Subject: Front wiper linkage for our new hatchback

We need a front windscreen wiper linkage, complete with its drive, that bolts in under the cowl as one unit and swings both arms. We build 100,000 cars a year and aim at €30 a unit, drive included.

The glass and body fix these points. The arm seats are 372 mm apart, the far one 50 mm deeper, and the spindles lean apart by 5°. Our arms take a serrated 1:3 cone, 12 mm at its large end, and an M8 nut. There are three M6 fixings. Two lie in line with the spindles, 272 mm beyond the near arm seat and 41 mm beyond the far one (682 mm apart). The third is 50 mm off that line, 222 mm along it from the near fixing, and has a rubber bush in the body. Their faces on the body lie 106, 129 and 96 mm below the near arm seat; the far bolt leans 9°.

The space is 780 mm long and 170 mm front to back, moving parts included. The unit may weigh 3.5 kg.

Both arms sweep the same way, through 75 to 100°. We want at least 40 wipes a minute on drying glass, where the two arms together take 7 N m, and at least 55 on wet glass. It should last 1.5 million wipes at -20 to 90 °C, with rain and wash water running over it. Its hum must not reach the body.

Switched off, the arms must stop at the foot of the glass, within 5° of the same place, and wind must not lift them. Drivers will switch on with the blades frozen down. The unit may stall, but nothing may bend or break.

The supply is 12 V. Our plug takes four 2.8 x 0.8 mm blades: slow, fast, earth and park. Our relay keeps feeding the unit until it earths the park line.

**Design reasoning**

## What the unit has to carry

Wiping is the light case. At 45 turns a minute a crank runs at 4.7 rad/s, so 7 N m at the spindles needs 7 × 42/60 × 4.7 = 23 W at mid-sweep. A bought 40 W motor covers that only if the gearing passes 58% when running, more than the half counted on below for a stall. At half it would take 46 W, and a stronger motor.

Frozen blades are the heavy case. The motor stalls at 1.2 N m. Through 50:1, with about half lost in the worm, that is 30 N m at the crank. On a 42 mm crank the link force at mid-sweep is 30/0.042 = 714 N. At park it is worse, because crank and link are almost in line. There only the spring of the parts limits the force, which I estimate at 1470 N.

## One motor, lying along the frame

| Choice | Alternative | Why it loses |
|---|---|---|
| One motor and links | A motor at each spindle | A second motor and gearbox, and electronics to keep the arms in step, work against €30 |
| Motor along the frame | Motor across it | It reaches 145 mm from the output shaft and the levers swing 76 mm the other way: 221 mm, against 170 |
| Links in series | Both links on the crank | A second ball stands at least 13 mm further out, so its link pulls 44 mm from the shaft's bush, not 31 |
| Closed tube | Open section of the same 1.5 mm sheet | A slit tube has under a hundredth of the twisting stiffness, and links and blades pull beside its axis |

The crank pushes a drive link to the far lever. A second ball on that lever drives the near lever through a coupling link. Both levers point to the same side, so both arms turn the same way.

## Sweep and park from one crank

The far lever is 60 mm, so it sweeps 2·asin(42/60) = 89°. The near lever is 63 mm and sweeps 85°. The sweep reverses where crank and link line up, so there are no stops.

Park is one of these dead centres, with the link folded back over the crank. The crank stands within 3° of it, so the link has only 2 mm of leverage. Wind that puts 7 N m on the far arm turns the crank with about 0.3 N m.

A brass track on the worm wheel earths the park line once a turn, over a 30° sector. Stopping 15° off dead centre moves the far arm by only about 2°. The same wind then turns the crank with about 1.6 N m, which the worm must hold; if it slips, the sector must be narrower.

## Getting round the leaning spindles

The spindles lean 5° apart, so all four link joints are 10 mm balls in snap-on acetal sockets.

Each lever is stepped toward its barrel. This puts the drive ball 14 mm and the near ball 22.5 mm inside the barrel's end, between the two bushes, so the forces there do not lever the spindles over. Only the far lever's coupling ball lies outside its barrel, by 3 mm.

The drive link has two shallow bends. They keep its eyes within about 3° of square to the balls' plates; a straight link would tip 7° on the far one. The price is an 18 mm bow that bends the rod under load.

Both links are 11 mm rod, because that section flattens to an eye 21.6 mm wide and 4.4 mm thick. This leaves 3 mm of steel on each side of the 15.5 mm socket hole.

## A frame of two castings and a tube

The tube is 20 x 1.5 mm with one 8° bend. Frozen at park, the link pushes about 45 mm off its axis: 1470 × 45/375 mm³ = 176 MPa, plus 17 MPa direct, against a yield of 235. A 1 mm wall would reach 270.

Castings at both ends hold the barrels and the ears for the rubber mounts. The motor carrier also holds the gearbox and the third fixing, which stops the unit rolling about the line of the other two. Steel sleeves limit the squeeze on the rubber, and their 22 mm flanges cannot pull through the ears' 16 mm holes.

## The gearbox

A single-start worm and 50 teeth turn the motor's 2250 and 3250 rpm into 45 and 65 wipes a minute in one stage. The worm runs in its own ball bearing and bush, and a loose tang joins it to the motor, so no shaft has three bearings. Stalled, it thrusts with 30/0.0313 = 960 N, through the ball bearing to the motor's spigot.

The wheel is glass-filled nylon. Its teeth are 0.3 mm thicker than half the pitch, at the cost of the steel thread. I estimate 47 MPa at their roots when stalled, against about 70 that the hot nylon bears.

## Pieces and processes at 100,000 a year

| Piece | Material | Process | What it asks |
|---|---|---|---|
| Carrier, far housing, gear housing | Aluminium A380 | Die-cast, reamed, tapped | Walls near 3 mm, draft, stubs cored by a slide |
| Frame tube | Steel S235, zinc | Bent, then crimped in a jig | Straight ends |
| Links | Steel S355, zinc | Rod, flattened and pierced | Eyes as wide as the rod yields |
| Levers, crank | Steel S355, near lever S700MC; zinc | Progressive die | One thickness, holes clear of bends |
| Spindles | 23MnB4, plated | Cold-formed, journal ground | A steel that peens without splitting |
| Output shaft | C45, plated | Cold-formed, journal ground | Thread short of the cone |
| Worm | C45 | Cold-formed, cut, hardened, ground | Run-out at both ends of the thread |
| Ball studs | C10C, zinc | Headed, turned | A collar to rivet against |
| Worm wheel | PA6-GF30 | Moulded on its shaft, hobbed | Even web, room for the hob |
| Sockets | Acetal | Moulded into the eyes | A lip that strips off its core |
| Cover; shields | PBT-GF30; PP | Injection-moulded | Even walls, draft |
| Mounts; boots | EPDM; CR | Moulded | Undercuts that stretch off |
| Mount sleeves | C10C, zinc | Cold-formed, pierced | A 2 mm wall |
| Bushes | Sintered bronze | Pressed, sintered, sized | Reamed seats |
| Track, terminals; fingers | Brass; phosphor bronze | Stamped from strip | Gentle bends |
| Gasket; vent cap | Foam; TPE | Die-cut; injection-moulded | A 3 mm band; a barb that strips off |

Bought parts are the motor with its chokes and thermal protector, the 6001 bearing, screws, crank nut, washers, retainers, O-rings and vent membrane. For the price, one 12 mm bush serves in all six places, and the same O-ring and washer in five.

## Order of assembly

1. Press the bushes into the gear housing. Fit worm, seal and motor, and set the end play with the thrust screw. Turn the wheel in, push the retainer on its shaft, solder the leads to the cover's terminals and clip the cover on.
2. Join levers, ball studs, boots, spindles and shields.
3. Crimp the castings to the tube in a jig that sets the spindles' positions.
4. Press in the pivot bushes, insert the spindles and push on their retainers. Add mounts and sleeves.
5. Screw on the gearbox, run the motor to park, then clamp the crank in line.
6. Grease the sockets and snap on the links.

## Check against the brief

| Target | Verdict |
|---|---|
| Spindles, arm seats, fixings | Met: 372 mm, 50 mm deeper, 5°, 682 mm, third fixing at 222 and 50 mm, faces at 106, 129 and 96 mm, 12 mm 1:3 cones with M8. The serrations are drawn plain and need your arms' pattern |
| 780 x 170 mm | Met: 707 x 152 mm, swept |
| 3.5 kg | Met: 3.0 kg |
| 75 to 100°, same way | Met: 89 and 85° |
| 40 and 55 wipes a minute | 45 and 65 by gearing; to be tested under load. High speed is for wet glass only |
| 1.5 million wipes, -20 to 90 °C, water, hum | To be tested |
| Park within 5°, wind | To be tested |
| 12 V, plug and park line | Met: four 2.8 x 0.8 mm blades, earthed once a turn. Pitch, key and latch are assumed; please send your plug's drawing |
| Frozen blades | Not shown: work out the push of a cold motor, then test, first with only the near blade frozen |
| €30 | Not costed, so open until suppliers quote; one motor, rod links and shared bushes serve it |

The frozen case is the weak spot. At 1470 N the drive link's bow gives 1470 × 18/131 mm³ = 202 MPa, and an estimated 280 once it bows further and with the direct push. The far lever sees about 330. Both yield at 355. The output shaft sees about 320 against 340, and the far housing an estimated 154 against 160. The last three margins are under a tenth on an estimated push, and at -20 °C the winding can draw nearly a fifth more current, so the motor stalls harder. Before release the cold push must be worked out, and these pieces thickened or the current limited to suit. If only the near blade is frozen and the push is as high, the near lever sees 1240 N × 28.7 mm/100 mm³ = 356 MPa from its step alone, and in S355 it would bend. The link also pulls it sideways with 1050 N. That adds 1050 × 54/480 mm³ = 118 MPa of bending and, through the step, 1050 × 28.7/174 mm³ = 173 MPa of shear from twist. The link also tilts 3° to the lever's plate, and the 86 N this puts across the plate adds 86 × 54/100 mm³ = 46 MPa. With 10 MPa of direct pull, and all of it taken at one point, that makes √(530² + 3 × 173²) = 609 MPa. So the near lever is stamped from S700MC, which yields at 700. EN 10149-2 advises 10 mm bends at this thickness, so the mill must guarantee 7.5 mm or the radius must grow. It costs more than S355, and the spindle's knurl must still bite into it to pass 66 N m, or be hardened. That test comes first.

The drive link passes the output shaft's end at 2.4 mm, and tolerances may use an estimated 1.7 mm of it. The worm holds the arms in mid-sweep only while its friction is above about 0.075; at park it has only 0.3 to 1.6 N m to hold.

design.py (build123d, millimetres) builds the pieces and their assembly, and ends with product, the parts list, where each made piece names the folder of its shop programs. Its other words: bodies: what moves as one, the first standing still; joins: how the copies of a body hold; joints: a tree, each at 0 in the pose drawn; flexible: thin and springy; loops: pins that close a linkage; couples: gears, screws, belts and cables; cables: drawn only; order: each copy with the way it comes from, and how far; show: about six seconds of the product at work; stands: false if it is held, hung or bolted down; mounted: what a wall, door or bench holds; bends: pressed aside as the other moves; part_of: the larger machine; yearly: how many are made in a year; spec: the ratings, loads, sizes and flows of such a product. Part 1 of 2:

FILE: design.py
"""Front windscreen wiper module: a worm gear motor swings two spindles through a crank and two links in series."""
from functools import cache
from math import acos, asin, atan, atan2, cos, degrees, pi, radians, sin, sqrt, tan

from build123d import *

# In each piece z runs along the spindles, away from the wiper arms; x runs toward the motor; the levers point to -y.

DRAFT, CORE_DRAFT, WALL = 1.5, 2, 3  # die castings
GRIP, STRETCH = 0.08, 0.055  # the shield's bore is tight by so much, a rubber one by this share

# Pivots; z = 0 is the barrel's end at the lever
BARREL_D, BARREL_L = 20, 45
JOURNAL, PLAY = 12, 0.04
SHAFT_D = JOURNAL - PLAY
KNURL = 0.06  # knurls are drawn plain at their mean diameter, so much over the bore; their crests stand higher and cut in
SEAT_D, SHOULDER, LIP = 14, (18, 2), (16.5, 1.2)  # each lever sits on a knurl between a shoulder and a peened lip
LIP_TAIL = LIP[1] * (LIP[0] ** 2 - SHAFT_D**2) / ((SEAT_D + KNURL) ** 2 - SHAFT_D**2)
BORE_D, BUSH_L, BUSH_TIGHT = 15, 10, 0.04  # two bushes in each bore, pressed in on a mandrel that sizes them
SEAL_CORD, GLAND_D, SEAL_ROOM, LEAD_IN = 2, 15.5, 2.8, (16.3, 25)  # O-rings 12 x 2 are squeezed 12% in counterbores with a cast lead-in
WASHER_D, WASHER_T, WAVE_ROOM, WAVE_T, WAVE_PRESS = 18, 1, 0.7, 0.25, 0.15
RETAINER_T, RETAINER_H, GROOVE_D, GROOVE_W = 0.4, 1.8, 11.4, 1  # the teeth sit in a rolled groove
THREAD_D, THREAD_PITCH = 8, 1.25  # M8 arm nuts and crank nut
TAPER = 1 / 3
SPINDLE_TIP, SPINDLE_END, ARM_CONE = -49.5, 50, (-29.5, -38.5)
ARM_CONE_D = SHAFT_D - (ARM_CONE[0] - ARM_CONE[1]) * TAPER
SHIELD_D, SHIELD_H, SHIELD_WALL = 42, 4.3, 1.6
SHIELD_HUB = (3.2, 6.3)  # it grips a knurl between these depths

# Levers and crank: radius, start of the ramp, its rise and angle
PLATE_T, PLATE_W, PLATE_R = 5, 24, 7.5  # one lever carries the stalled motor if its wiper is blocked
FAR_LEVER, NEAR_LEVER, CRANK = (60, 21, 11.5, 28), (63, 23, 20, 42), (42, 15, 10, 45)
FAR_PARK, NEAR_PARK, CRANK_PARK = -40.5, -40.5, 8
SHOULDER_Z = -WASHER_T - WAVE_ROOM
LEVER_Z = SHOULDER_Z - SHOULDER[1] - PLATE_T

# Ball joints; z = 0 is the plate's face
BALL_D, BALL_Z, BALL_CROWN, NECK_D, COVE_R = 10, 6.2, 3.2, 7.5, 0.75
COLLAR_D, COLLAR_T, PEENED_T, RIVET_D, RIVET_HEAD, RIVET_PLAY = 16, 1.4, 1, 8, (11, 0.8), 0.1
PUNCH_BORE = BALL_D + 0.6  # a cupped punch passes over the twin stud's ball and peens the lip round it
TWIN_LIP = round(PEENED_T * (COLLAR_D**2 - PUNCH_BORE**2) / ((SEAT_D + KNURL) ** 2 - PUNCH_BORE**2), 1)
RIVET_TAIL = RIVET_HEAD[1] * (RIVET_HEAD[0] / RIVET_D) ** 2
SOCKET_PLAY, MOUTH_D, EYE_D = 0.1, 9.6, 15.5
EYE_Z, SNAP_D, SNAP_Z, SNAP_GROOVE = 1, 11.8, (-0.8, -2.8), 1.05  # the eye stands above the ball's centre, and a groove frees the lip below it to stretch 4%
CAP_D, CAP_Z, SOCKET_FLANGE, BOOT_D, BOOT_PRESS = 13, 6, (17.2, 0.9), 25.5, 0.35

# Links; the bowed one stays elastic up to 1.8 kN, more than the stalled motor gives against frozen blades
LINK_D, LINK_R, FLAT_L = 11, 100, 24
FLAT_T, FLAT_W = 0.4 * LINK_D, 1.96 * LINK_D
DRIVE_LEGS = ((120, 14), (112, 4))  # length and slope of the legs after the first

# Frame
TUBE_D, TUBE_WALL, TUBE_LEGS, TUBE_BEND, TUBE_R = 20, 1.5, (150, 188), 8, 100
TUBE_BORE = TUBE_D - 2 * TUBE_WALL
STUB_D, STUB_ROOT, STUB_L = TUBE_BORE - 0.3, 15, 38  # the tube's ends are swaged down on the stubs
STUB_CORE, STUB_CORE_X, STUB_CORE_Z = 8, (-55, -11), 26.2  # both stubs are hollow and closed all round, to take the links' bending and twist
FAR_CORE_X, FAR_CORE_Z = (55, 11), 20
CRIMPS, DIMPLE_ANGLE, DIMPLE_R, DENT_R, DIMPLE_DEEP = (16.5, 29.5), 55, 5, 3.7, 1  # two opposite dimples in each row
DIMPLE_AT = STUB_D / 2 + DIMPLE_R - DIMPLE_DEEP
NEAR_LEAN, NEAR_STUB_Z, FAR_LEAN, FAR_STUB_Z = 3, 25, 6, 23  # each barrel's lean against its leg of the tube
EAR_D, EAR_T, EAR_GAP, EAR_ROOT = 24, 5, 13, 14
MOUNT_D, MOUNT_H, WAIST_D, SLEEVE_D, SLEEVE_WALL, SLEEVE_L = 25, 14, 16, 11, 2, 13  # M6 body bolts squeeze the rubber down to the sleeves
SLEEVE_FLANGE = (22, 1.5)  # under the bolt's head, and wider than the ear's hole
MOUNT_BORE = SLEEVE_D * (1 - STRETCH)
NEAR_EAR, FAR_EAR, FAR_EAR_TILT = (272, 65.5), (-47, 36), 4
PEG_AT, PEG_D, PEG_TOP, PEG_HOLE = (50, 50), 17, 61.5, 7  # the third M6 fixing, to a rubber bush of the car
PEG_RIBS, PEG_RIB_Z = ((20, 8.5), (82, 28)), (-5, 10)  # where its two ribs meet the arm, and their edges about the web
# H-section arms: x, half width, lower and upper edge of the flanges
CARRIER_ROWS = [(0, 9.5, 8, 40), (20, 11, 14, 41.5), (40, 15.5, 22, 44.5), (60, 22.5, 23, 50), (80, 30, 23.5, 54.5), (100, 35, 27, 57), (120, 36, 34, 58.5),
                (140, 36, 42, 60.5), (160, 32, 47.5, 62), (180, 24.5, 51, 63.5), (200, 18.5, 53.5, 65), (220, 14.5, 56, 65.5), (240, 12.5, 58.5, 66), (258, 11, 63.3, 67.7)]
FAR_ROWS = [(0, 9.5, 9, 35.5), (-11, 10, 13, 35.5), (-22, 10.5, 25.5, 36), (-33, 11, 32.8, 37.2)]
CARRIER_RIBS = (60, 80, 180, 200, 220)

# Gearbox; the origin lies on the output shaft, level with the worm
GEAR_AT, GEAR_LEAN = (130, 0, 18), 3
MODULE, TEETH, PRESSURE, BACKLASH, FACE_W, WORM_PITCH_D = 1.25, 50, 20, 0.15, 12, 16
TOOTH_GAIN, HOT_ROOM = 0.3, 0.2  # the nylon teeth are thickened at the cost of the steel thread, and have room to grow when hot or damp
HELIX = degrees(atan(MODULE / WORM_PITCH_D))
WHEEL_R = MODULE * TEETH / 2 / cos(radians(HELIX))
LEAD, WORM_Y = 2 * pi * WHEEL_R / TEETH, WHEEL_R + WORM_PITCH_D / 2 + HOT_ROOM
WORM_GAP = LEAD / 2 + TOOTH_GAIN + BACKLASH
WORM_D, WORM_ROOT, WORM_L, WORM_NECK, WORM_RELIEF = WORM_PITCH_D + 2 * MODULE, WORM_PITCH_D - 2.5 * MODULE, 18, 12, (-12, 15)
WORM_TIP, WORM_TIP_D, WORM_CROWN, WORM_SHANK, WORM_END = -20.8, 6, 0.2, 14, 80.5
TIP_BUSH_X, TIP_BUSH_D, TIP_BUSH_L, TIP_SEAT = -13, 9, 7, -20.5
RACE, RACE_X, RACE_TIGHT = (12, 28, 8), 64, 0.01  # ball bearing 6001 on a k5 seat, a push fit in its H7 bore, takes the worm's thrust to the motor's spigot
NOSE_X, THRUST_SCREW, END_PLAY = -27.5, (6, 6), 0.05  # a set screw at the crowned tip sets the end play, and takes the overrun
TANG, TANG_PLAY = (4, 6), 0.15  # the motor's tang drives a slot in the worm, so each shaft runs in its own two bearings
HUB_D, HUB_Z, WEB_T = 19, (-9, 5.6), 2.5
DRUM_R, DRUM_TOP, RIM_Z, TUNNEL_R = 37, 10, -17, WORM_D / 2 + 0.5 + WALL
MOUTH = [(-37.5, -39.5), (-7, -39.5), (12, -24), (12, 2), (57, 2), (57, 53), (-19, 53), (-37.5, 6)]
TOWER_D, TOWER_Z = 22, (6, 31)
BOSS_PCD, BOSS_D, BOSS_TOP, PAD_TOP, BOSS_TAP = 50.8, 14, 22.5, 32.5, 11.5
SPARE_BOSS = (49, -4)
BELL_X, BELL_R, BELL_BORE, RACE_BOSS_X = (70, 82), 36, 62, 78
BELL_SEAL, BELL_SEAL_ROOM = (65, 1.5), (2, 1.2)  # O-ring 65 x 1.5 in a groove under the motor's flange
MOTOR_PCD, MOTOR_ANGLES, MOTOR_LUG_D, FLANGE_T = 80, (105, 305), 11, 2.5  # two M5 outside the seal; the motor fits one way only
CLIPS = [(-26, MOUTH[0][1], -90), (DRUM_R * cos(radians(35)), -DRUM_R * sin(radians(35)), -35), (-4, MOUTH[5][1], 90), (40, MOUTH[5][1], 90)]
CLIP_W, CLIP_T, CLIP_OFF, CLIP_WINDOW, CLIP_BAR, LUG_OUT = 12, 1.7, 1.4, 6.5, 4, 2.3
CRANK_Z, CONE_END, SHAFT_Z, NUT_WASHER_T = 38, 42.1, (-7.5, 53), 2  # a serrated cone under the nut
CONE_START = CRANK_Z - 1
CAN_D, CAN_L, MOTOR_SHAFT_D, SPIGOT_BORE = 65, 63, 10, 23

# Cover and park switch
COVER_WALL, GASKET_T, GASKET_ROOM, GASKET_W = 2.2, 3, 2, 3
SKIRT_IN, GASKET_IN = 0.2, 0.4  # inside the housing's outline at its parting, from which the wall leans in
SEAT_Z = RIM_Z - GASKET_ROOM
SKIRT_Z, STEP_Z, BOX_Z = -15.5, -25.5, -32
PLUG_X, PLUG_Y, PLUG_Z, PLUG_W, PLUG_H, PLUG_BACK = -17.5, (-10, 9), -40.5, 32, 17, 3.6
NIB, KEY = (3, 2, 30), (7.5, 1.6, 2)  # the latch's nib: width, height, ramp; a rib off the socket's middle keys the plug
VENT_AT, VENT_D, VENT_Z, VENT_CAP_D, VENT_CAP_H = (12.5, 4), 18, -31, 22, 7.5
VENT_FLOOR, STEM_HOLE, AIR_HOLE, AIR_X, MEMBRANE = (-2.5, -4.5), 3, 2, 4.8, (5, 0.2)  # the cap's stem plugs one hole and a membrane covers the other
BLADE_W, BLADE_T, BLADE_R, BLADE_L, BLADE_PITCH = 2.8, 0.8, 0.8, 10.5, 6  # ISO 8092 tabs 2.8 x 0.8
BLADE_Y, LEDGE_Z, BLADE_TOP = PLUG_Y[1] - PLUG_BACK / 2 - 0.2, -20, -16
BLADES_X = [PLUG_X + (k - 1.5) * BLADE_PITCH for k in range(4)]  # high, park, earth, low
FINGER_T, FINGER_W, FINGER_ROOT, FINGER_R, FINGER_SLOPE, FINGER_FREE = 0.3, 2.5, (6, 5), 1, 42, 7  # bent 7 degrees further than it sits
TRACK_T, TRACK_R, TRACK_SECTOR, PARK_ANGLE = 0.5, (7.8, 21, 27), 30, 210
MOTOR_TABS = [(15.5, -6), (14.5, 0), (15.5, 6)]  # low, earth, high: y and z
LEAD_D, COMB_X, COMB_Y, COMB_Z = 2, 31, (13, 17, 21), -20  # a comb in the cover grips the leads and keeps them off the wheel


def polar(r, angle):
    return r * cos(radians(angle)), r * sin(radians(angle))


def slope(angle):
    return tan(radians(angle))


def ball(plate, side=1):
    """A ball's centre on a lever or the crank, above (1) or below (-1) the plate."""
    return Pos(plate[0], 0, plate[2] + PLATE_T / 2 + side * (PLATE_T / 2 + BALL_Z))


def between(start, end):
    """A frame at one ball whose x runs to the other, and the distance."""
    run = end.position - start.position
    return Plane(start.position, run, run.cross(Vector(0, 1, 0)).cross(run)).location, run.length


# Where the groups stand
FLIP = Rot(0, 180, 0)
NEAR_STUB, FAR_STUB = Pos(0, 0, NEAR_STUB_Z) * Rot(0, NEAR_LEAN - 90, 0), Pos(0, 0, FAR_STUB_Z) * Rot(0, FAR_LEAN + 90, 0)
TUBE_END = Pos(0, 0, TUBE_LEGS[0]) * Rot(0, TUBE_BEND, 0) * Pos(0, 0, TUBE_LEGS[1]) * FLIP
ON_CARRIER = Pos(GEAR_AT) * Rot(0, -GEAR_LEAN, 0)
NEAR_MOUNT, FAR_MOUNT = Pos(NEAR_EAR[0], 0, NEAR_EAR[1]), Pos(FAR_EAR[0], 0, FAR_EAR[1]) * Rot(0, FAR_EAR_TILT, 0) * Rot(0, 0, 180)
ALONG_WORM = Pos(0, WORM_Y, 0) * Rot(0, 90, 0)
BOSSES = [polar(BOSS_PCD / 2, angle) for angle in (-60, 60, 180)]
MOTOR_LUGS = [polar(MOTOR_PCD / 2, angle) for angle in MOTOR_ANGLES]  # y and z from the worm's axis
MOTOR_SCREWS = [Pos(0, y, z) * ALONG_WORM for y, z in MOTOR_LUGS]
CLIP_AT = [Pos(x, y, 0) * Rot(0, 0, angle) for x, y, angle in CLIPS]
NEAR = Pos(0, 0, WORM_Y + BELL_R) * Rot(-90, 0, 0) * Rot(0, -NEAR_LEAN, 0)
TUBE = NEAR * NEAR_STUB * Pos(0, 0, STUB_ROOT)
FAR = TUBE * TUBE_END * Pos(0, 0, -STUB_ROOT) * FAR_STUB.inverse()
GEAR = NEAR * ON_CARRIER
NEAR_ARM, FAR_ARM = NEAR * Pos(0, 0, LEVER_Z) * Rot(0, 0, NEAR_PARK), FAR * Pos(0, 0, LEVER_Z) * Rot(0, 0, FAR_PARK)
CRANK_ARM = GEAR * Pos(0, 0, CRANK_Z) * Rot(0, 0, CRANK_PARK)
BALLS = [CRANK_ARM * ball(CRANK), NEAR_ARM * ball(NEAR_LEVER), FAR_ARM * ball(FAR_LEVER), FAR_ARM * ball(FAR_LEVER, -1) * FLIP]
COUPLING_CHORD, COUPLING_SPAN = between(BALLS[3], BALLS[1])
COUPLING_L = sqrt(COUPLING_SPAN**2 - (2 * EYE_Z) ** 2)
COUPLING = COUPLING_CHORD * Rot(0, -degrees(asin(2 * EYE_Z / COUPLING_SPAN)), 0) * Pos(0, 0, -EYE_Z)
DRIVE_CHORD, DRIVE_L = between(BALLS[2], BALLS[0])
DRIVE_RUN, DRIVE_RISE = (sum(v) for v in zip(*(polar(*leg) for leg in ((EYE_Z, 90), *DRIVE_LEGS, (EYE_Z, DRIVE_LEGS[1][1] - 90)))))
DRIVE_FIRST = sqrt(DRIVE_L**2 - DRIVE_RISE**2) - DRIVE_RUN
DRIVE = DRIVE_CHORD * Rot(0, degrees(atan2(DRIVE_RISE, DRIVE_FIRST + DRIVE_RUN)), 0) * Pos(0, 0, EYE_Z)
DRIVE_EYE = Pos(DRIVE_FIRST + DRIVE_RUN, 0, DRIVE_RISE - EYE_Z) * Rot(0, -DRIVE_LEGS[1][1], 0) * Pos(0, 0, EYE_Z)


def turned(*outline):
    """A half section of (r, z) or (r, z, corner radius), revolved about z."""
    with BuildPart() as part:
        with BuildSketch(Plane.XZ) as section:
            Polygon(*[p[:2] for p in outline], align=None)
            for r, z, radius in [p for p in outline if len(p) == 3]:
                fillet(section.vertices().sort_by_distance((r, z, 0))[0], radius)
        revolve(axis=Axis.Z)
    return part.part


def post(d, z0, z1, draft=0):
    """A round post of diameter d at z0 that narrows toward z1."""
    return turned((0, z0), (d / 2, z0), (d / 2 - abs(z1 - z0) * slope(draft), z1), (0, z1))


def ring(bore, d, z0, z1):
    return turned((bore / 2, z0), (d / 2, z0), (d / 2, z1), (bore / 2, z1))


def drafted(outline, z0, z1, draft=DRAFT):
    """An outline at z0, extruded to z1 with draft."""
    solid = Solid.extrude_taper(outline.face(), (0, 0, abs(z1 - z0)), draft)
    return Pos(0, 0, z0) * (solid if z1 > z0 else solid.mirror(Plane.XY))


def oblong(x0, x1, y0, y1, radius=0):
    with BuildSketch() as outline:
        with Locations(((x0 + x1) / 2, (y0 + y1) / 2)):
            RectangleRounded(x1 - x0, y1 - y0, radius) if radius else Rectangle(x1 - x0, y1 - y0)
    return outline.sketch


def strip(path, thickness, radius, width):
    """Bent strip along a middle line of (x, z) points; radius is the inner one."""
    with BuildPart() as part:
        with BuildLine(Plane.XZ) as middle:
            FilletPolyline(*path, radius=radius + thickness / 2)
        with BuildSketch(Plane(middle.line @ 0, (0, 1, 0), middle.line % 0)):
            Rectangle(width, thickness)
        sweep()
    return part.part


# ---- Frame

def web_z(x, rows):
    """An arm's web lies in the die's parting, which rises from the stub to the ear."""
    root = NEAR_STUB_Z if rows is CARRIER_ROWS else FAR_STUB_Z
    end_x, _, low, high = rows[-1]
    return root + ((low + high) / 2 - root) * x / end_x


GATE_LAND = Pos(PEG_AT[0], PEG_AT[1] + PEG_D / 2 + 0.8, web_z(PEG_AT[0], CARRIER_ROWS)) * Rot(0, -9, 0)


def arm(rows):
    with BuildPart() as part:
        for x, half, low, high in rows:
            mid, inner = web_z(x, rows), half - WALL - 0.4
            side = [(inner, mid - WALL / 2), (inner + (mid - low) * slope(CORE_DRAFT), low), (half - (mid - low) * slope(DRAFT), low), (half, mid),
                    (half - (high - mid) * slope(DRAFT), high), (inner + (high - mid) * slope(CORE_DRAFT), high), (inner, mid + WALL / 2)]
            with BuildSketch(Plane.YZ.offset(x)) as section:
                Polygon(*side, *[(-y, z) for y, z in side[::-1]], align=None)
                fillet(section.vertices().filter_by(lambda v: abs(v.X) < half - 1e-4), min(1, (min(high - mid, mid - low) - WALL / 2) / 2.3))
        loft()
    return part.part


def cored_hole(d, z0, mid, z1):
    """Two core pins that meet at mid, where the hole has its diameter d."""
    r0, r1 = (d / 2 + abs(z - mid) * slope(CORE_DRAFT) for z in (z0, z1))
    return turned((0, z0), (r0, z0), (d / 2, mid), (r1, z1), (0, z1))


def drilled(d, start, depth):
    """A hole down the z axis that ends in the drill's point."""
    return turned((0, start), (d / 2, start), (d / 2, start - depth), (0, start - depth - d / 2 * slope(31)))


def lead_in(z):
    return post(LEAD_IN[0], z, z - SEAL_ROOM, LEAD_IN[1])


def barrel_core(mid):
    return cored_hole(BORE_D - 2.2, 0, mid, BARREL_L) + FLIP * lead_in(0) + lead_in(BARREL_L)


def barrel_bore():
    with BuildPart() as part:
        add(post(BORE_D, 0, BARREL_L))
        with Locations(FLIP, Pos(0, 0, BARREL_L)):
            add(drilled(GLAND_D, 0, SEAL_ROOM))
    return part.part


def stub_core(span=STUB_CORE_X, z=STUB_CORE_Z):
    """The slide that hollows a stub, from its mouth to its floor."""
    return Pos(0, 0, z) * Rot(0, 90, 0) * post(STUB_CORE, *span, DRAFT)


def pivot_casting(stub, mount):
    """What both housings have: barrel, stub with gussets and crimp hollows, and a C-shaped ear."""
    mid, end = stub.position.Z, STUB_ROOT + STUB_L
    with BuildPart() as part:
        for z in (0, BARREL_L):
            add(post(BARREL_D + 0.8, mid, z, 1.3))
        add(stub * turned((0, 0), (STUB_D / 2, 0), (STUB_D / 2, end - 1), (STUB_D / 2 - 0.6, end), (0, end + 1.4)))
        for along, high in ((BORE_D / 2, 19), (STUB_ROOT, STUB_D / 2 - 0.3), (STUB_ROOT + 2.5, 1)):
            with BuildSketch(Plane(stub).offset(along)):
                Polygon((-high, -1.3), (0, -2), (high, -1.3), (high, 1.3), (0, 2), (-high, 1.3), align=None)
        loft(ruled=True)
        with Locations([stub * Pos(0, 0, STUB_ROOT + z) for z in CRIMPS]), PolarLocations(DIMPLE_AT, 2, DIMPLE_ANGLE):
            Sphere(DIMPLE_R, mode=Mode.SUBTRACT)
        with BuildSketch(mode=Mode.PRIVATE) as ear:
            Circle(EAR_D / 2)
            add(oblong(-EAR_ROOT - 1.5, 0, -EAR_D / 2, EAR_D / 2))
            Circle(WAIST_D / 2, mode=Mode.SUBTRACT)
            add(oblong(0, EAR_D, -EAR_GAP / 2, EAR_GAP / 2), mode=Mode.SUBTRACT)
        for z in (-EAR_T / 2, EAR_T / 2):
            add(mount * drafted(ear.sketch, 0, z, 6))
    return part.part


@cache
def far_casting():
    with BuildPart() as part:
        add(pivot_casting(FAR_STUB, FAR_MOUNT))
        add(stub_core(FAR_CORE_X, FAR_CORE_Z), mode=Mode.SUBTRACT)
        add(arm(FAR_ROWS))
        for x, top in ((-BORE_D / 2, 43), (-18, 42.5), (-30, 36.5)):  # the rib on the arm's back
            foot = web_z(x, FAR_ROWS)
            with BuildSketch(Plane.YZ.offset(x)):
                Polygon((-2, foot), (2, foot), (1.4, top), (-1.4, top), align=None)
        loft(ruled=True)
        add(barrel_core(FAR_STUB_Z), mode=Mode.SUBTRACT)
    return part.part


def make_far_housing():
    with BuildPart() as part:
        add(far_casting())
        add(barrel_bore(), mode=Mode.SUBTRACT)
    return part.part

def outrigger():
    """The third fixing's boss, on two ribs with a web between them."""
    on_web = lambda x, y, z: (x, y, web_z(x, CARRIER_ROWS) + z)
    mid, (low, high) = web_z(PEG_AT[0], CARRIER_ROWS), PEG_RIB_Z
    with BuildPart() as part:
        add(Pos(PEG_AT) * turned((0, mid + low - 2), (PEG_D / 2, mid + low - 2), (PEG_D / 2 + 0.3, mid), (PEG_D / 2 - 0.4, PEG_TOP, 1.5), (0, PEG_TOP)))
        for root in PEG_RIBS:
            side = [(1.5, low), (2.2, 0), (1.5, high)]
            loft([Face(Wire.make_polygon([on_web(x + w, y, z) for w, z in (*side, *[(-w, z) for w, z in side[::-1]])])) for x, y in (root, PEG_AT)], ruled=True)
        corners = (PEG_RIBS[0], (PEG_RIBS[1][0], PEG_RIBS[0][1]), PEG_RIBS[1], PEG_AT)
        extrude(Face(Wire.make_polygon([on_web(x, y, -1.3) for x, y in corners])), 2.6, dir=(0, 0, 1))
        for z in (-2, 2):  # a land for the gate
            add(GATE_LAND * drafted(oblong(-13, 13, -7, 0, 1), 0, z, 2))
        add(Pos(PEG_AT) * cored_hole(PEG_HOLE, mid + low - 2, mid, PEG_TOP), mode=Mode.SUBTRACT)
    return part.part


@cache
def carrier_casting():
    with BuildPart() as part:
        add(pivot_casting(NEAR_STUB, NEAR_MOUNT))
        add(stub_core(), mode=Mode.SUBTRACT)
        add(arm(CARRIER_ROWS))
        for x, half, low, high in [row for row in CARRIER_ROWS if row[0] in CARRIER_RIBS]:
            with BuildSketch(Plane.XZ):
                mid = web_z(x, CARRIER_ROWS)
                Polygon((x - 1, low + 0.5), (x + 1, low + 0.5), (x + 1.6, mid), (x + 1, high - 1), (x - 1, high - 1), (x - 1.6, mid), align=None)
            extrude(amount=half - WALL / 2, both=True)
        add(outrigger())
        for x, y in BOSSES:  # pads for the gearbox
            foot = (ON_CARRIER * Pos(x, y, BOSS_TOP)).position
            mid = web_z(foot.X, CARRIER_ROWS)
            waist = BOSS_TOP + mid - foot.Z
            add(ON_CARRIER * Pos(x, y) * turned((0, BOSS_TOP), (6.3, BOSS_TOP), (7.1, waist), (6.3, PAD_TOP), (0, PAD_TOP)))
            add(Pos(foot.X - 0.25, y) * cored_hole(5, foot.Z - 1, mid, foot.Z + 12), mode=Mode.SUBTRACT)
        mid = web_z(GEAR_AT[0], CARRIER_ROWS)
        add(Pos(GEAR_AT[0], 0) * cored_hole(TOWER_D + 4, mid - 5, mid, mid + 5), mode=Mode.SUBTRACT)
        add(barrel_core(NEAR_STUB_Z), mode=Mode.SUBTRACT)
    return part.part


def make_carrier():
    with BuildPart() as part:
        add(carrier_casting())
        add(barrel_bore(), mode=Mode.SUBTRACT)
        with Locations([ON_CARRIER * Pos(xy) for xy in BOSSES]):
            add(post(6.6, BOSS_TOP - 1, PAD_TOP + 1), mode=Mode.SUBTRACT)
    return part.part


def make_frame_tube(crimped=True):
    with BuildPart() as part:
        with BuildLine():
            FilletPolyline((0, 0, 0), (0, 0, TUBE_LEGS[0]), TUBE_END.position, radius=TUBE_R)
        with BuildSketch():
            Circle(TUBE_D / 2)
            Circle(TUBE_BORE / 2, mode=Mode.SUBTRACT)
        sweep()
        if crimped:
            with Locations(Location(), TUBE_END):
                add(ring(STUB_D, TUBE_D - TUBE_WALL, 0, STUB_L))
                add(ring(sqrt(TUBE_D**2 - TUBE_BORE**2 + STUB_D**2), 2 * TUBE_D, 0, STUB_L), mode=Mode.SUBTRACT)
            rows = [end * Pos(0, 0, z) for end in (Location(), TUBE_END) for z in CRIMPS]
            with BuildPart(mode=Mode.PRIVATE) as bumps:
                with PolarLocations(DIMPLE_AT, 2, DIMPLE_ANGLE):
                    Sphere(DIMPLE_R)
                Cylinder(TUBE_D / 2 - TUBE_WALL / 2, 2 * DIMPLE_R, mode=Mode.INTERSECT)
            with Locations(rows):
                add(bumps.part)
                with PolarLocations(DIMPLE_AT, 2, DIMPLE_ANGLE):
                    Sphere(DENT_R, mode=Mode.SUBTRACT)
    return part.part


def make_mount():
    side = [(MOUNT_BORE / 2, MOUNT_H / 2), (MOUNT_D / 2, MOUNT_H / 2, 1.5), (MOUNT_D / 2 - 0.7, EAR_T / 2, 0.5), (WAIST_D / 2, EAR_T / 2)]
    return turned(*side, *[(r, -z, *rest) for r, z, *rest in side[::-1]])


def sleeve_outline():
    r, bore, flange, seat = SLEEVE_D / 2, SLEEVE_D / 2 - SLEEVE_WALL, SLEEVE_FLANGE[0] / 2, -MOUNT_H / 2
    face, end = seat - SLEEVE_FLANGE[1], seat + SLEEVE_L
    return [(bore, face), (flange - 0.3, face), (flange, face + 0.3), (flange, seat), (r, seat), (r, end - 1), (r - 0.5, end), (bore, end)]


def make_sleeve():
    return turned(*sleeve_outline())


# ---- Pivots

def shaft(*outline, groove):
    """A shaft with the groove for its retainer, which stands on the washer at z = groove."""
    with BuildPart() as part:
        add(turned(*outline))
        add(ring(GROOVE_D, 2 * JOURNAL, groove + RETAINER_H - GROOVE_W, groove + RETAINER_H), mode=Mode.SUBTRACT)
    return part.part


def spindle_middle(peened):
    """From the arm's cone, over the lever's seat, to the shoulder's face."""
    r, seat, shoulder, back = SHAFT_D / 2, (SEAT_D + KNURL) / 2, SHOULDER[0] / 2, LEVER_Z + PLATE_T
    lip, depth = (LIP[0] / 2, LIP[1]) if peened else (seat, LIP_TAIL)
    return [(ARM_CONE_D / 2, ARM_CONE[1]), (r, ARM_CONE[0]), (r, LEVER_Z - depth), (lip, LEVER_Z - depth), *([(lip, LEVER_Z), (seat, LEVER_Z)] if peened else []),
            (seat, back), (shoulder, back), (shoulder, SHOULDER_Z)]


def make_spindle(peened=True):
    r, tip = SHAFT_D / 2, THREAD_D / 2
    return shaft((0, SPINDLE_TIP), (tip - 0.8, SPINDLE_TIP), (tip, SPINDLE_TIP + 0.8), (tip, ARM_CONE[1] - 0.3), *spindle_middle(peened),
                 (r, SHOULDER_Z), (r, SPINDLE_END - 1), (r - 0.7, SPINDLE_END), (0, SPINDLE_END), groove=BARREL_L + WASHER_T)


def bush(bore, d, length):
    r0, r1, edge, land = bore / 2, (d + BUSH_TIGHT) / 2, 0.3, 0.15
    end = [(r0, edge), (r0 + land, edge), (r0 + land + edge, 0), (r1 - land - edge, 0), (r1 - land, edge), (r1, edge)]
    return turned(*end, *[(r, length - z) for r, z in end[::-1]])


def make_bush():
    return bush(JOURNAL, BORE_D, BUSH_L)


def make_worm_bush():
    return bush(WORM_TIP_D, TIP_BUSH_D, TIP_BUSH_L)


def make_shield():
    r, hub, w, (start, end) = SHIELD_D / 2, (SHAFT_D - GRIP) / 2, SHIELD_WALL, SHIELD_HUB
    recess, floor = LIP[0] / 2 + 0.3, -LIP[1] - 0.3
    with BuildPart() as part:
        add(turned((hub + 0.5, floor), (recess, floor, 0.4), (recess + 0.1, 0), (r, 0), (r - 0.1, -SHIELD_H), (r - w + 0.2, -SHIELD_H), (r - w, -w, 0.5),
                   (recess + w + 0.5, -w, 0.5), (recess + w - 0.5, floor - w), (hub + w, floor - w, 0.5), (hub + w - 0.2, -end), (hub, -end), (hub, -start)))
        with BuildPart(mode=Mode.PRIVATE) as lug:  # two wedges flank the lever's heel
            with BuildSketch():
                add(oblong(PLATE_W / 2 + 0.3, r - 1.5, -1, 1))
            with BuildSketch(Plane.XY.offset(PLATE_T + 1)):
                add(oblong(PLATE_W / 2 + 0.5, PLATE_W / 2 + 3, -0.8, 0.8))
            loft()
        with PolarLocations(0, 2, 135, 180):
            add(lug.part)
    return part.part


def plate_path(plate):
    radius, start, rise, angle = plate
    mid = PLATE_T / 2
    return [(-PLATE_W / 2, mid), (start, mid), (start + rise / slope(angle), mid + rise), (radius + PLATE_W / 2, mid + rise)]


def stepped_plate(plate, hub_hole, stud_hole):
    with BuildPart() as part:
        add(strip(plate_path(plate), PLATE_T, PLATE_R, PLATE_W))
        with BuildSketch():
            SlotCenterPoint((plate[0] / 2, 0), (plate[0], 0), PLATE_W)
        extrude(amount=plate[2] + PLATE_T, mode=Mode.INTERSECT)
        add(hub_hole, mode=Mode.SUBTRACT)
        with Locations((plate[0], 0)):
            Hole(stud_hole / 2)
    return part.part


def make_far_lever():
    return stepped_plate(FAR_LEVER, post(SEAT_D, 0, PLATE_T), SEAT_D)


def make_near_lever():
    return stepped_plate(NEAR_LEVER, post(SEAT_D, 0, PLATE_T), RIVET_D + RIVET_PLAY)


def cone_d(z):
    """The output shaft's 1:3 cone."""
    return SHAFT_D - (z - CONE_START) * TAPER


def make_crank():
    return stepped_plate(CRANK, post(cone_d(CRANK_Z), 0, PLATE_T, degrees(atan(TAPER / 2))), RIVET_D + RIVET_PLAY)


# ---- Links

def ball_end(collar_d=COLLAR_D, collar_t=COLLAR_T):
    """Collar, neck and ball over the plate's face, with a flat crown."""
    with BuildPart() as part:
        with BuildSketch(Plane.XZ) as section:
            with Locations((0, BALL_Z)):
                Circle(BALL_D / 2)
            Polygon((0, 0), (collar_d / 2, 0), (collar_d / 2, collar_t), (NECK_D / 2, collar_t), (NECK_D / 2, BALL_Z), (0, BALL_Z), align=None)
            add(oblong(0, COLLAR_D, 0, BALL_Z + BALL_CROWN), mode=Mode.INTERSECT)
            fillet(section.vertices().filter_by(lambda v: abs(v.X - NECK_D / 2) < 0.01), COVE_R)
        revolve(axis=Axis.Z)
    return part.part


def make_ball_stud(riveted=True):
    with BuildPart() as part:
        add(ball_end())
        add(post(RIVET_D, 0, -PLATE_T))
        add(post(RIVET_HEAD[0], -PLATE_T, -PLATE_T - RIVET_HEAD[1]) if riveted else post(RIVET_D, -PLATE_T, -PLATE_T - RIVET_TAIL))
    return part.part


def make_twin_stud(peened=True):
    """Its knurl is pressed into the lever up to the upper collar; then the lower collar is peened from the knurl's end."""
    with BuildPart() as part:
        add(ball_end())
        add(post(SEAT_D + KNURL, 0, -PLATE_T))
        add(Pos(0, 0, -PLATE_T) * FLIP * ball_end(PUNCH_BORE if peened else SEAT_D + KNURL, TWIN_LIP))
        if peened:
            add(post(COLLAR_D, -PLATE_T, -PLATE_T - PEENED_T))
    return part.part


def make_socket():
    """About the middle of the link's eye, which it fills; it has a flange on each face."""
    r, flat, flange, face = (BALL_D + SOCKET_PLAY) / 2, FLAT_T / 2, SOCKET_FLANGE[0] / 2, FLAT_T / 2 + SOCKET_FLANGE[1]
    top, snap, (root, end) = CAP_Z - EYE_Z, SNAP_D / 2, (z - EYE_Z for z in SNAP_Z)
    with BuildPart() as cup:
        Sphere(r)
        split(bisect_by=Plane.XY.offset(BALL_CROWN + 1), keep=Keep.BOTTOM)
    with BuildPart() as part:
        add(turned((0, top), (CAP_D / 2 - 0.1, top, 1), (CAP_D / 2, face), (flange, face, 0.5), (flange, flat), (EYE_D / 2, flat), (EYE_D / 2, -flat), (flange, -flat), (flange, -face),
                   (snap + SNAP_GROOVE + 0.05, -face), (snap + SNAP_GROOVE, root, 0.4), (snap, root, 0.4), (snap - 0.05, end), (r + 0.2, end), (MOUTH_D / 2, end + 0.8),
                   (MOUTH_D / 2, -EYE_Z), (0, -EYE_Z)))
        add(Pos(0, 0, -EYE_Z) * cup.part, mode=Mode.SUBTRACT)
    return part.part


def make_boot():
    """Stretched on the stud's collar. Its lip presses on the link's eye and hugs the socket's flange, which keeps it shut as the link tilts; it slides on both."""
    r, top, lip_t = BOOT_D / 2, BALL_Z + EYE_Z - FLAT_T / 2 + BOOT_PRESS, 2
    bore, lip = (d * (1 - STRETCH) / 2 for d in (COLLAR_D, SOCKET_FLANGE[0]))
    return turned((bore, 0), (r - 0.4, 0, 0.8), (r + 0.3, 1.3, 0.6), (r - 1.3, 2.4, 0.4), (r + 0.3, 3.5, 0.5), (r - 0.4, 4.5, 0.6), (lip + 1.6, top), (lip, top),
                  (lip, top - lip_t), (r - 2.4, top - lip_t, 0.6), (r - 2.4, COLLAR_T, 0.6), (bore, COLLAR_T))


def link(corners, far_eye):
    """A rod from an eye at the origin, through corners, to far_eye."""
    flat_end = FLAT_L - FLAT_W / 2
    round_from, ends = flat_end + 1.2 * LINK_D, (Location(), far_eye * Rot(0, 0, 180))
    with BuildPart() as eye:
        with BuildSketch(Plane.YZ.offset(flat_end)):
            Rectangle(FLAT_W, FLAT_T)
        with BuildSketch(Plane.YZ.offset(round_from)):
            Circle(LINK_D / 2)
        loft()
        with BuildSketch():
            add(oblong(-FLAT_W / 2, flat_end, -FLAT_W / 2, FLAT_W / 2))
            Circle(EYE_D / 2, mode=Mode.SUBTRACT)
        extrude(amount=FLAT_T / 2, both=True)
    with BuildPart() as part:
        start, stop = ((end * Pos(round_from, 0, 0)).position for end in ends)
        with BuildLine():
            FilletPolyline(start, *corners, stop, radius=LINK_R) if corners else Line(start, stop)
        with BuildSketch(Plane.YZ.offset(round_from)):
            Circle(LINK_D / 2)
        sweep()
        with Locations(*ends):
            add(eye.part)
    return part.part


def make_drive_link():
    run, rise = polar(*DRIVE_LEGS[0])
    return link([(DRIVE_FIRST, 0, 0), (DRIVE_FIRST + run, 0, rise)], DRIVE_EYE)


def make_coupling_link():
    return link([], Pos(COUPLING_L, 0, 0))


# ---- Gearbox

def mouth(grow=0):
    """The gearbox's outline at the parting, grown or shrunk."""
    with BuildSketch() as outline:
        Polygon(*MOUTH, align=None)
        Circle(DRUM_R)
        fillet(outline.vertices().filter_by(lambda v: abs(v.center().length - DRUM_R) > 0.1), 5)
        fillet(outline.vertices().filter_by(lambda v: abs(v.center().length - DRUM_R) < 0.1), 4)
        if grow:
            offset(amount=grow)
    return outline.sketch


def bell_core():
    """The slide that forms the bell with its seal's groove, the worm's two bearing seats and the window for the motor's leads."""
    (x0, x1), (width, depth), race, tunnel = BELL_X, BELL_SEAL_ROOM, RACE[1] / 2, TUNNEL_R - WALL
    floor, groove = x0 + WALL + 0.5, BELL_SEAL[0] / 2 - 0.1
    with BuildPart() as part:
        add(ALONG_WORM * turned((0, x1), (BELL_BORE / 2, x1), (BELL_BORE / 2 - 0.4, floor, 1), (race + WALL, floor, 0.8), (race + WALL - 0.3, RACE_BOSS_X), (race - 0.25, RACE_BOSS_X),
                                (race - 0.7, RACE_X - 0.3), (tunnel + 0.2, RACE_X - 2.4), (tunnel - 0.1, 50), (6, 50), (5, TIP_BUSH_X + 2), (TIP_BUSH_D / 2 - 0.5, TIP_BUSH_X + 1),
                                (TIP_BUSH_D / 2 - 0.9, TIP_SEAT), (0, TIP_SEAT - 1.5)))
        add(ALONG_WORM * turned((groove - 0.05, x1), (groove, x1 - depth), (groove + width, x1 - depth), (groove + width + 0.05, x1)))
        add(Rot(0, 90, 0) * drafted(oblong(-7, 9, 10.2, 21.7, 2), floor + 1, 50))
        with Locations(MOTOR_SCREWS):
            add(post(3.6, x1, x0 + 2, CORE_DRAFT))
    return part.part


def motor_lug(y, z):
    """Round its screw, and drafted down to the parting."""
    r, foot = MOTOR_LUG_D / 2, MOTOR_LUG_D / 2 + abs(z) * slope(DRAFT)
    with BuildPart() as part:
        with BuildSketch(Plane.YZ.offset(BELL_X[1])):
            with Locations((y, z)):
                Circle(r)
            Polygon((y - foot, 0), (y + foot, 0), (y + r, z), (y - r, z), align=None)
        extrude(amount=BELL_X[0] - BELL_X[1])
        add(drafted(oblong(BELL_X[0] + 0.7, 2 * BELL_X[1], -BELL_R, 2 * BELL_R), 0, 1.3 * z), mode=Mode.INTERSECT)
    return Pos(0, WORM_Y) * part.part


def boss(d, top):
    """On the drum's roof, with draft and a fillet at its foot."""
    foot = d / 2 + (top - DRUM_TOP) * slope(DRAFT)
    return turned((0, DRUM_TOP - 1), (foot + 2.2, DRUM_TOP - 1), (foot, DRUM_TOP + 0.4, 1.5), (d / 2, top), (0, top))

@cache
def gear_casting():
    x0, x1 = BELL_X
    with BuildPart() as part:
        add(drafted(mouth(), 0, RIM_Z))
        add(turned((0, 0), (DRUM_R - 0.2, 0), (DRUM_R - 0.5, DRUM_TOP, 2.5), (0, DRUM_TOP)))
        add(ALONG_WORM * turned((0, NOSE_X), (6.5, NOSE_X + 0.3, 1.5), (7.5, TIP_BUSH_X - 3.5), (TUNNEL_R - 0.3, TIP_BUSH_X - 2.5, 1), (TUNNEL_R - 0.3, RACE_X - 10),
                                (RACE[1] / 2 + WALL, RACE_X - 1), (RACE[1] / 2 + WALL, x0 - 1), (BELL_R - 1, x0 + 0.5, 2), (BELL_R, x1), (0, x1)))
        for y, z in MOTOR_LUGS:
            add(motor_lug(y, z))
        add(drafted(oblong(40, x0 + 2, 2.2, 30, 2), 0, DRUM_TOP + 0.5))  # duct for the motor's leads
        add(drafted(oblong(54.5, x0 + 2, 6.5, 30, 2), 0, -13))
        for half, high, end in ((BELL_R - 2.2, 21, x1 - 3), (BELL_R + 0.8, 8, x1 - 1)):  # lugs round the bell
            for z in (-high, high) if high > 10 else (high,):
                add(drafted(oblong(x0 + 1, end, WORM_Y - half, WORM_Y - half + 9, 1), 0, z))
        add(boss(TOWER_D, TOWER_Z[1]))
        with Locations(BOSSES):
            add(boss(BOSS_D, BOSS_TOP))
        with BuildPart(mode=Mode.PRIVATE) as rib:
            for x, top in ((TOWER_D / 2 - 1, BOSS_TOP - 1.5), (DRUM_R - 3, DRUM_TOP + 1)):
                with BuildSketch(Plane.YZ.offset(x)):
                    Polygon((-1.6, DRUM_TOP - 1), (1.6, DRUM_TOP - 1), (1.1, top), (-1.1, top), align=None)
            loft()
        with PolarLocations(0, 6):
            add(rib.part)
        with Locations(SPARE_BOSS):  # a spare fixing
            add(drafted(oblong(-7.5, 7.5, -7.5, 8, 4), 0, DRUM_TOP + 1))
            add(turned((2.6, DRUM_TOP), (6.8, DRUM_TOP), (5.6, BOSS_TOP + 0.5, 1), (3.1, BOSS_TOP + 0.5)))
            add(drafted(oblong(-4.5, 4.5, -4.5, 5.5, 2), 0, DRUM_TOP - 2), mode=Mode.SUBTRACT)
        add(drafted(oblong(-34.5, -19, -35, -32, 1.4), 0, 5))  # a guard behind the front clip
        with BuildPart(mode=Mode.PRIVATE) as lug:
            for z, out, half in ((0, LUG_OUT, 2.6), (-1, LUG_OUT - 0.05, 2.55), (-13, -0.3, 2.1)):
                with BuildSketch(Plane.XY.offset(z)):
                    add(oblong(-1.5, out, -half, half))
            loft(ruled=True)
        with Locations(CLIP_AT):
            add(lug.part)
        with BuildPart(mode=Mode.SUBTRACT):  # the room inside
            add(drafted(mouth(-WALL + 0.3), RIM_Z, -WALL))
            add(turned((0, RIM_Z), (DRUM_R - WALL, RIM_Z), (DRUM_R - WALL - 0.6, DRUM_TOP - WALL, 1), (TOWER_D / 2, DRUM_TOP - WALL), (TOWER_D / 2 - 0.5, TOWER_Z[0]), (0, TOWER_Z[0])))
            add(drafted(oblong(43, 53, 5.6, 22.5, 1), -WALL - 1, DRUM_TOP - WALL + 0.5))
            add(Pos(0, WORM_Y) * drafted(oblong(TIP_BUSH_X, 53, WALL - TUNNEL_R - 0.2, TUNNEL_R - WALL + 0.2), -WALL - 1, 0))
            add(drafted(oblong(TIP_BUSH_X + 0.2, 20, 20, WORM_Y), -WALL - 1, 4))
            add(ALONG_WORM * turned((0, TIP_BUSH_X + 0.1), (TUNNEL_R - WALL, TIP_BUSH_X + 0.4), (TUNNEL_R - WALL, 52.6), (0, 52.9)))
        add(ALONG_WORM * turned((0, NOSE_X + 3), (6, NOSE_X + 3), (7, TIP_BUSH_X - 0.3), (0, TIP_BUSH_X)))  # closes the tip bush's seat all round
        add(bell_core(), mode=Mode.SUBTRACT)
        add(tower_core(), mode=Mode.SUBTRACT)
        with Locations(BOSSES):
            add(post(4.4, BOSS_TOP, BOSS_TOP - BOSS_TAP, CORE_DRAFT), mode=Mode.SUBTRACT)
    return part.part


def tower_core():
    return post(BORE_D - 0.7, TOWER_Z[1], TOWER_Z[0], DRAFT) + lead_in(TOWER_Z[1])


def make_gear_housing():
    with BuildPart() as part:
        add(gear_casting())
        with BuildPart(mode=Mode.SUBTRACT):
            add(post(BORE_D, TOWER_Z[0] - 1, TOWER_Z[1]))
            add(drilled(GLAND_D, TOWER_Z[1], SEAL_ROOM))
            with Locations(BOSSES):
                add(post(6, BOSS_TOP, BOSS_TOP - BOSS_TAP))
                add(drilled(5, BOSS_TOP, BOSS_TAP + 1.5))
            add(ALONG_WORM * drilled(RACE[1], RACE_BOSS_X, RACE_BOSS_X - RACE_X + 0.5))
            add(ALONG_WORM * drilled(TIP_BUSH_D, 0, -TIP_SEAT))
            add(ALONG_WORM * post(THRUST_SCREW[0], NOSE_X, TIP_SEAT))
            with Locations(MOTOR_SCREWS):
                add(post(5, *BELL_X))
    return part.part


def make_worm(threaded=True):
    """Right-handed, one start; z = 0 is under the wheel's middle."""
    r, neck, tip, half, (front, back) = WORM_D / 2, WORM_NECK / 2, (WORM_TIP_D - PLAY) / 2, WORM_L / 2, WORM_RELIEF
    shank, seat, land = WORM_SHANK / 2, (RACE[0] + RACE_TIGHT) / 2, tip - 0.5
    with BuildPart() as part:
        with BuildSketch(Plane.XZ):
            with BuildLine():
                RadiusArc((0, WORM_TIP), (land, WORM_TIP + WORM_CROWN), -(land**2 + WORM_CROWN**2) / (2 * WORM_CROWN))
                Polyline((land, WORM_TIP + WORM_CROWN), (tip, WORM_TIP + WORM_CROWN + 0.5), (tip, front), (neck, front), (neck, -half), (r, -half), (r, half), (neck, half), (neck, back),
                         (shank, back), (shank, RACE_X), (seat, RACE_X), (seat, WORM_END - 1), (seat - 0.5, WORM_END), (0, WORM_END), (0, WORM_TIP))
            make_face()
        revolve(axis=Axis.Z)
        with Locations((0, 0, WORM_END)):
            Box(RACE[1], TANG[0] + TANG_PLAY, 2 * (TANG[1] + 0.5), mode=Mode.SUBTRACT)
        if threaded:
            with BuildPart(mode=Mode.PRIVATE) as turn:
                with BuildLine():
                    Helix(LEAD, LEAD, WORM_PITCH_D / 2)
                with BuildSketch(Plane.XZ):
                    side = [(x, WORM_GAP / 2 + (x - WORM_PITCH_D / 2) * slope(PRESSURE)) for x in (WORM_ROOT / 2, r + 0.3)]
                    Polygon(*side, *[(x, -z) for x, z in side[::-1]], align=None)
                sweep(is_frenet=True)
            for k in range(-4, 3):
                add(Pos(0, 0, k * LEAD) * turn.part, mode=Mode.SUBTRACT)
    return part.part


def make_output_shaft():
    r, tip = SHAFT_D / 2, THREAD_D / 2
    return shaft((0, SHAFT_Z[0]), (r - 0.5, SHAFT_Z[0]), (r, SHAFT_Z[0] + 0.5), (r, CONE_START), (cone_d(CONE_END) / 2, CONE_END), (tip, CONE_END + 0.4),
                 (tip, SHAFT_Z[1] - 0.8), (tip - 0.8, SHAFT_Z[1]), (0, SHAFT_Z[1]), groove=TOWER_Z[1] + WASHER_T)


def track_outline():
    with BuildSketch() as outline:
        Circle(TRACK_R[2])
        Polygon((0, 0), *[polar(2 * TRACK_R[2], side * TRACK_SECTOR / 2) for side in (-1, 1)], align=None, mode=Mode.INTERSECT)
        Circle(TRACK_R[1])
        fillet(outline.vertices().filter_by(lambda v: abs(v.Y) > 1), 0.8)
    return outline.sketch


def make_park_track():
    """A closed ring for the earth finger, and a sector that the park finger meets once a turn."""
    with BuildPart() as part:
        add(track_outline())
        extrude(amount=TRACK_T)
        Hole(TRACK_R[0])
    return part.part


ON_WHEEL = Pos(0, 0, -FACE_W / 2) * Rot(0, 0, PARK_ANGLE)


def wheel_blank():
    """As moulded on its shaft and track: web below, ribs above."""
    r, half, floor = WHEEL_R + MODULE, FACE_W / 2, -FACE_W / 2 + WEB_T
    rim = r - 2.25 * MODULE - WEB_T
    with BuildPart() as part:
        add(turned((0, HUB_Z[0]), (HUB_D / 2 - 0.1, HUB_Z[0], 0.5), (HUB_D / 2, -half), (r - 0.07, -half), (r, 0), (r - 0.07, half), (rim + 0.2, half), (rim, floor, 0.8),
                   (HUB_D / 2, floor, 0.8), (HUB_D / 2 - 0.2, HUB_Z[1]), (0, HUB_Z[1])))
        with PolarLocations(0, 10):
            add(drafted(oblong(HUB_D / 2 - 1, rim + 1, -0.9, 0.9), floor - 0.5, half - 1, 1))
        add(turned((0, SHAFT_Z[0]), (SHAFT_D / 2 - 0.5, SHAFT_Z[0]), (SHAFT_D / 2, SHAFT_Z[0] + 0.5), (SHAFT_D / 2, HUB_Z[1]), (0, HUB_Z[1])), mode=Mode.SUBTRACT)
        add(ON_WHEEL * make_park_track(), mode=Mode.SUBTRACT)
    return part.part


def make_worm_wheel():
    base, twist = WHEEL_R * cos(radians(PRESSURE)), degrees(FACE_W * slope(HELIX) / WHEEL_R)
    involute = lambda r: degrees(tan(acos(base / r)) - acos(base / r))
    half = lambda r: degrees((LEAD / 2 + TOOTH_GAIN) / 2 / WHEEL_R) + involute(WHEEL_R) - involute(max(r, base))
    radii, pitch = (WHEEL_R - 1.25 * MODULE, WHEEL_R, WHEEL_R + MODULE - 0.01), 360 / TEETH
    edges = []
    for angle in (k * pitch - twist / 2 for k in range(TEETH)):
        up, down = ([polar(r, angle + side * half(r)) for r in radii[::-side]] for side in (-1, 1))
        edges += [Edge.make_three_point_arc(*up), Edge.make_line(up[2], down[0]), Edge.make_three_point_arc(*down), Edge.make_line(down[2], polar(radii[0], angle + pitch - half(radii[0])))]
    with BuildPart() as part:
        add(Solid.extrude_linear_with_rotation(Pos(0, 0, -FACE_W / 2) * Face(Wire(edges)), (0, 0, 0), (0, 0, FACE_W), twist))
        add(post(2 * radii[0] - 1, -FACE_W, FACE_W), mode=Mode.SUBTRACT)
        add(wheel_blank() & post(2 * radii[0] - 1, -FACE_W, FACE_W))
    return part.part


def make_gasket():
    with BuildPart() as part:
        with BuildSketch():
            add(mouth(-GASKET_IN))
            add(mouth(-GASKET_IN - GASKET_W), mode=Mode.SUBTRACT)
        extrude(amount=GASKET_T)
    return part.part


VENT = Pos(*VENT_AT, VENT_Z)
BLADE_PATH = [(BLADE_L, 0), (0, 0), (0, BLADE_TOP - PLUG_Z)]
BLADES = [Pos(x, BLADE_Y, PLUG_Z) * Rot(0, 0, -90) for x in BLADES_X]


def make_terminal():
    return strip(BLADE_PATH, BLADE_T, BLADE_R, BLADE_W)


def finger_path():
    """From the root on the cover's ledge, up to a crest that touches the wheel's face."""
    heel, mid = FINGER_ROOT[0] / 2 + 0.8, FINGER_T / 2
    rise = -FACE_W / 2 - LEDGE_Z - FINGER_T + (FINGER_R + mid) * (1 / cos(radians(FINGER_SLOPE)) - 1)
    crest = heel + rise / slope(FINGER_SLOPE)
    return [(-FINGER_ROOT[0] / 2, mid), (heel, mid), (crest, mid + rise), (crest + 2.5, mid + rise - 2.5 * slope(FINGER_SLOPE))]


def make_finger():
    with BuildPart() as part:
        add(strip(finger_path(), FINGER_T, FINGER_R, FINGER_W))
        with BuildSketch():
            Rectangle(*FINGER_ROOT)
        extrude(amount=FINGER_T)
        Box(BLADE_T + 0.1, BLADE_W + 0.1, 1, mode=Mode.SUBTRACT)
    return part.part


def plug_core():
    """The slide that forms the harness plug's socket."""
    half_w, half_h = PLUG_W / 2 - COVER_WALL, PLUG_H / 2 - COVER_WALL + 0.2
    x, width, height = KEY
    with BuildPart() as part:
        add(drafted(oblong(-half_w, half_w, -half_h, half_h, 2.5), PLUG_Y[0] - 1, PLUG_Y[1] - PLUG_BACK, 0.7))
        add(drafted(oblong(x - width / 2, x + width / 2, half_h - height, half_h + 1), PLUG_Y[1] - PLUG_BACK, PLUG_Y[0] + 1, 0.7), mode=Mode.SUBTRACT)
    return Pos(PLUG_X, 0, PLUG_Z) * Rot(-90, 0, 0) * part.part


def latch_nib():
    """A ramp toward the socket's mouth, and a square back."""
    width, height, ramp = NIB
    with BuildPart() as part:
        for z in (0.5, -height):
            with BuildSketch(Plane.XY.offset(z)):
                lean = z * slope(1)
                add(oblong(-width / 2 - lean, width / 2 + lean, 2 - z / slope(ramp), 8 + lean))
        loft()
    return Pos(PLUG_X, PLUG_Y[0], PLUG_Z - PLUG_H / 2) * part.part


def clip_window():
    return drafted(oblong(CLIP_OFF - 0.3, CLIP_OFF + 5, -CLIP_WINDOW / 2 - 0.4, CLIP_WINDOW / 2 + 0.4), SEAT_Z - COVER_WALL, 0, 1)
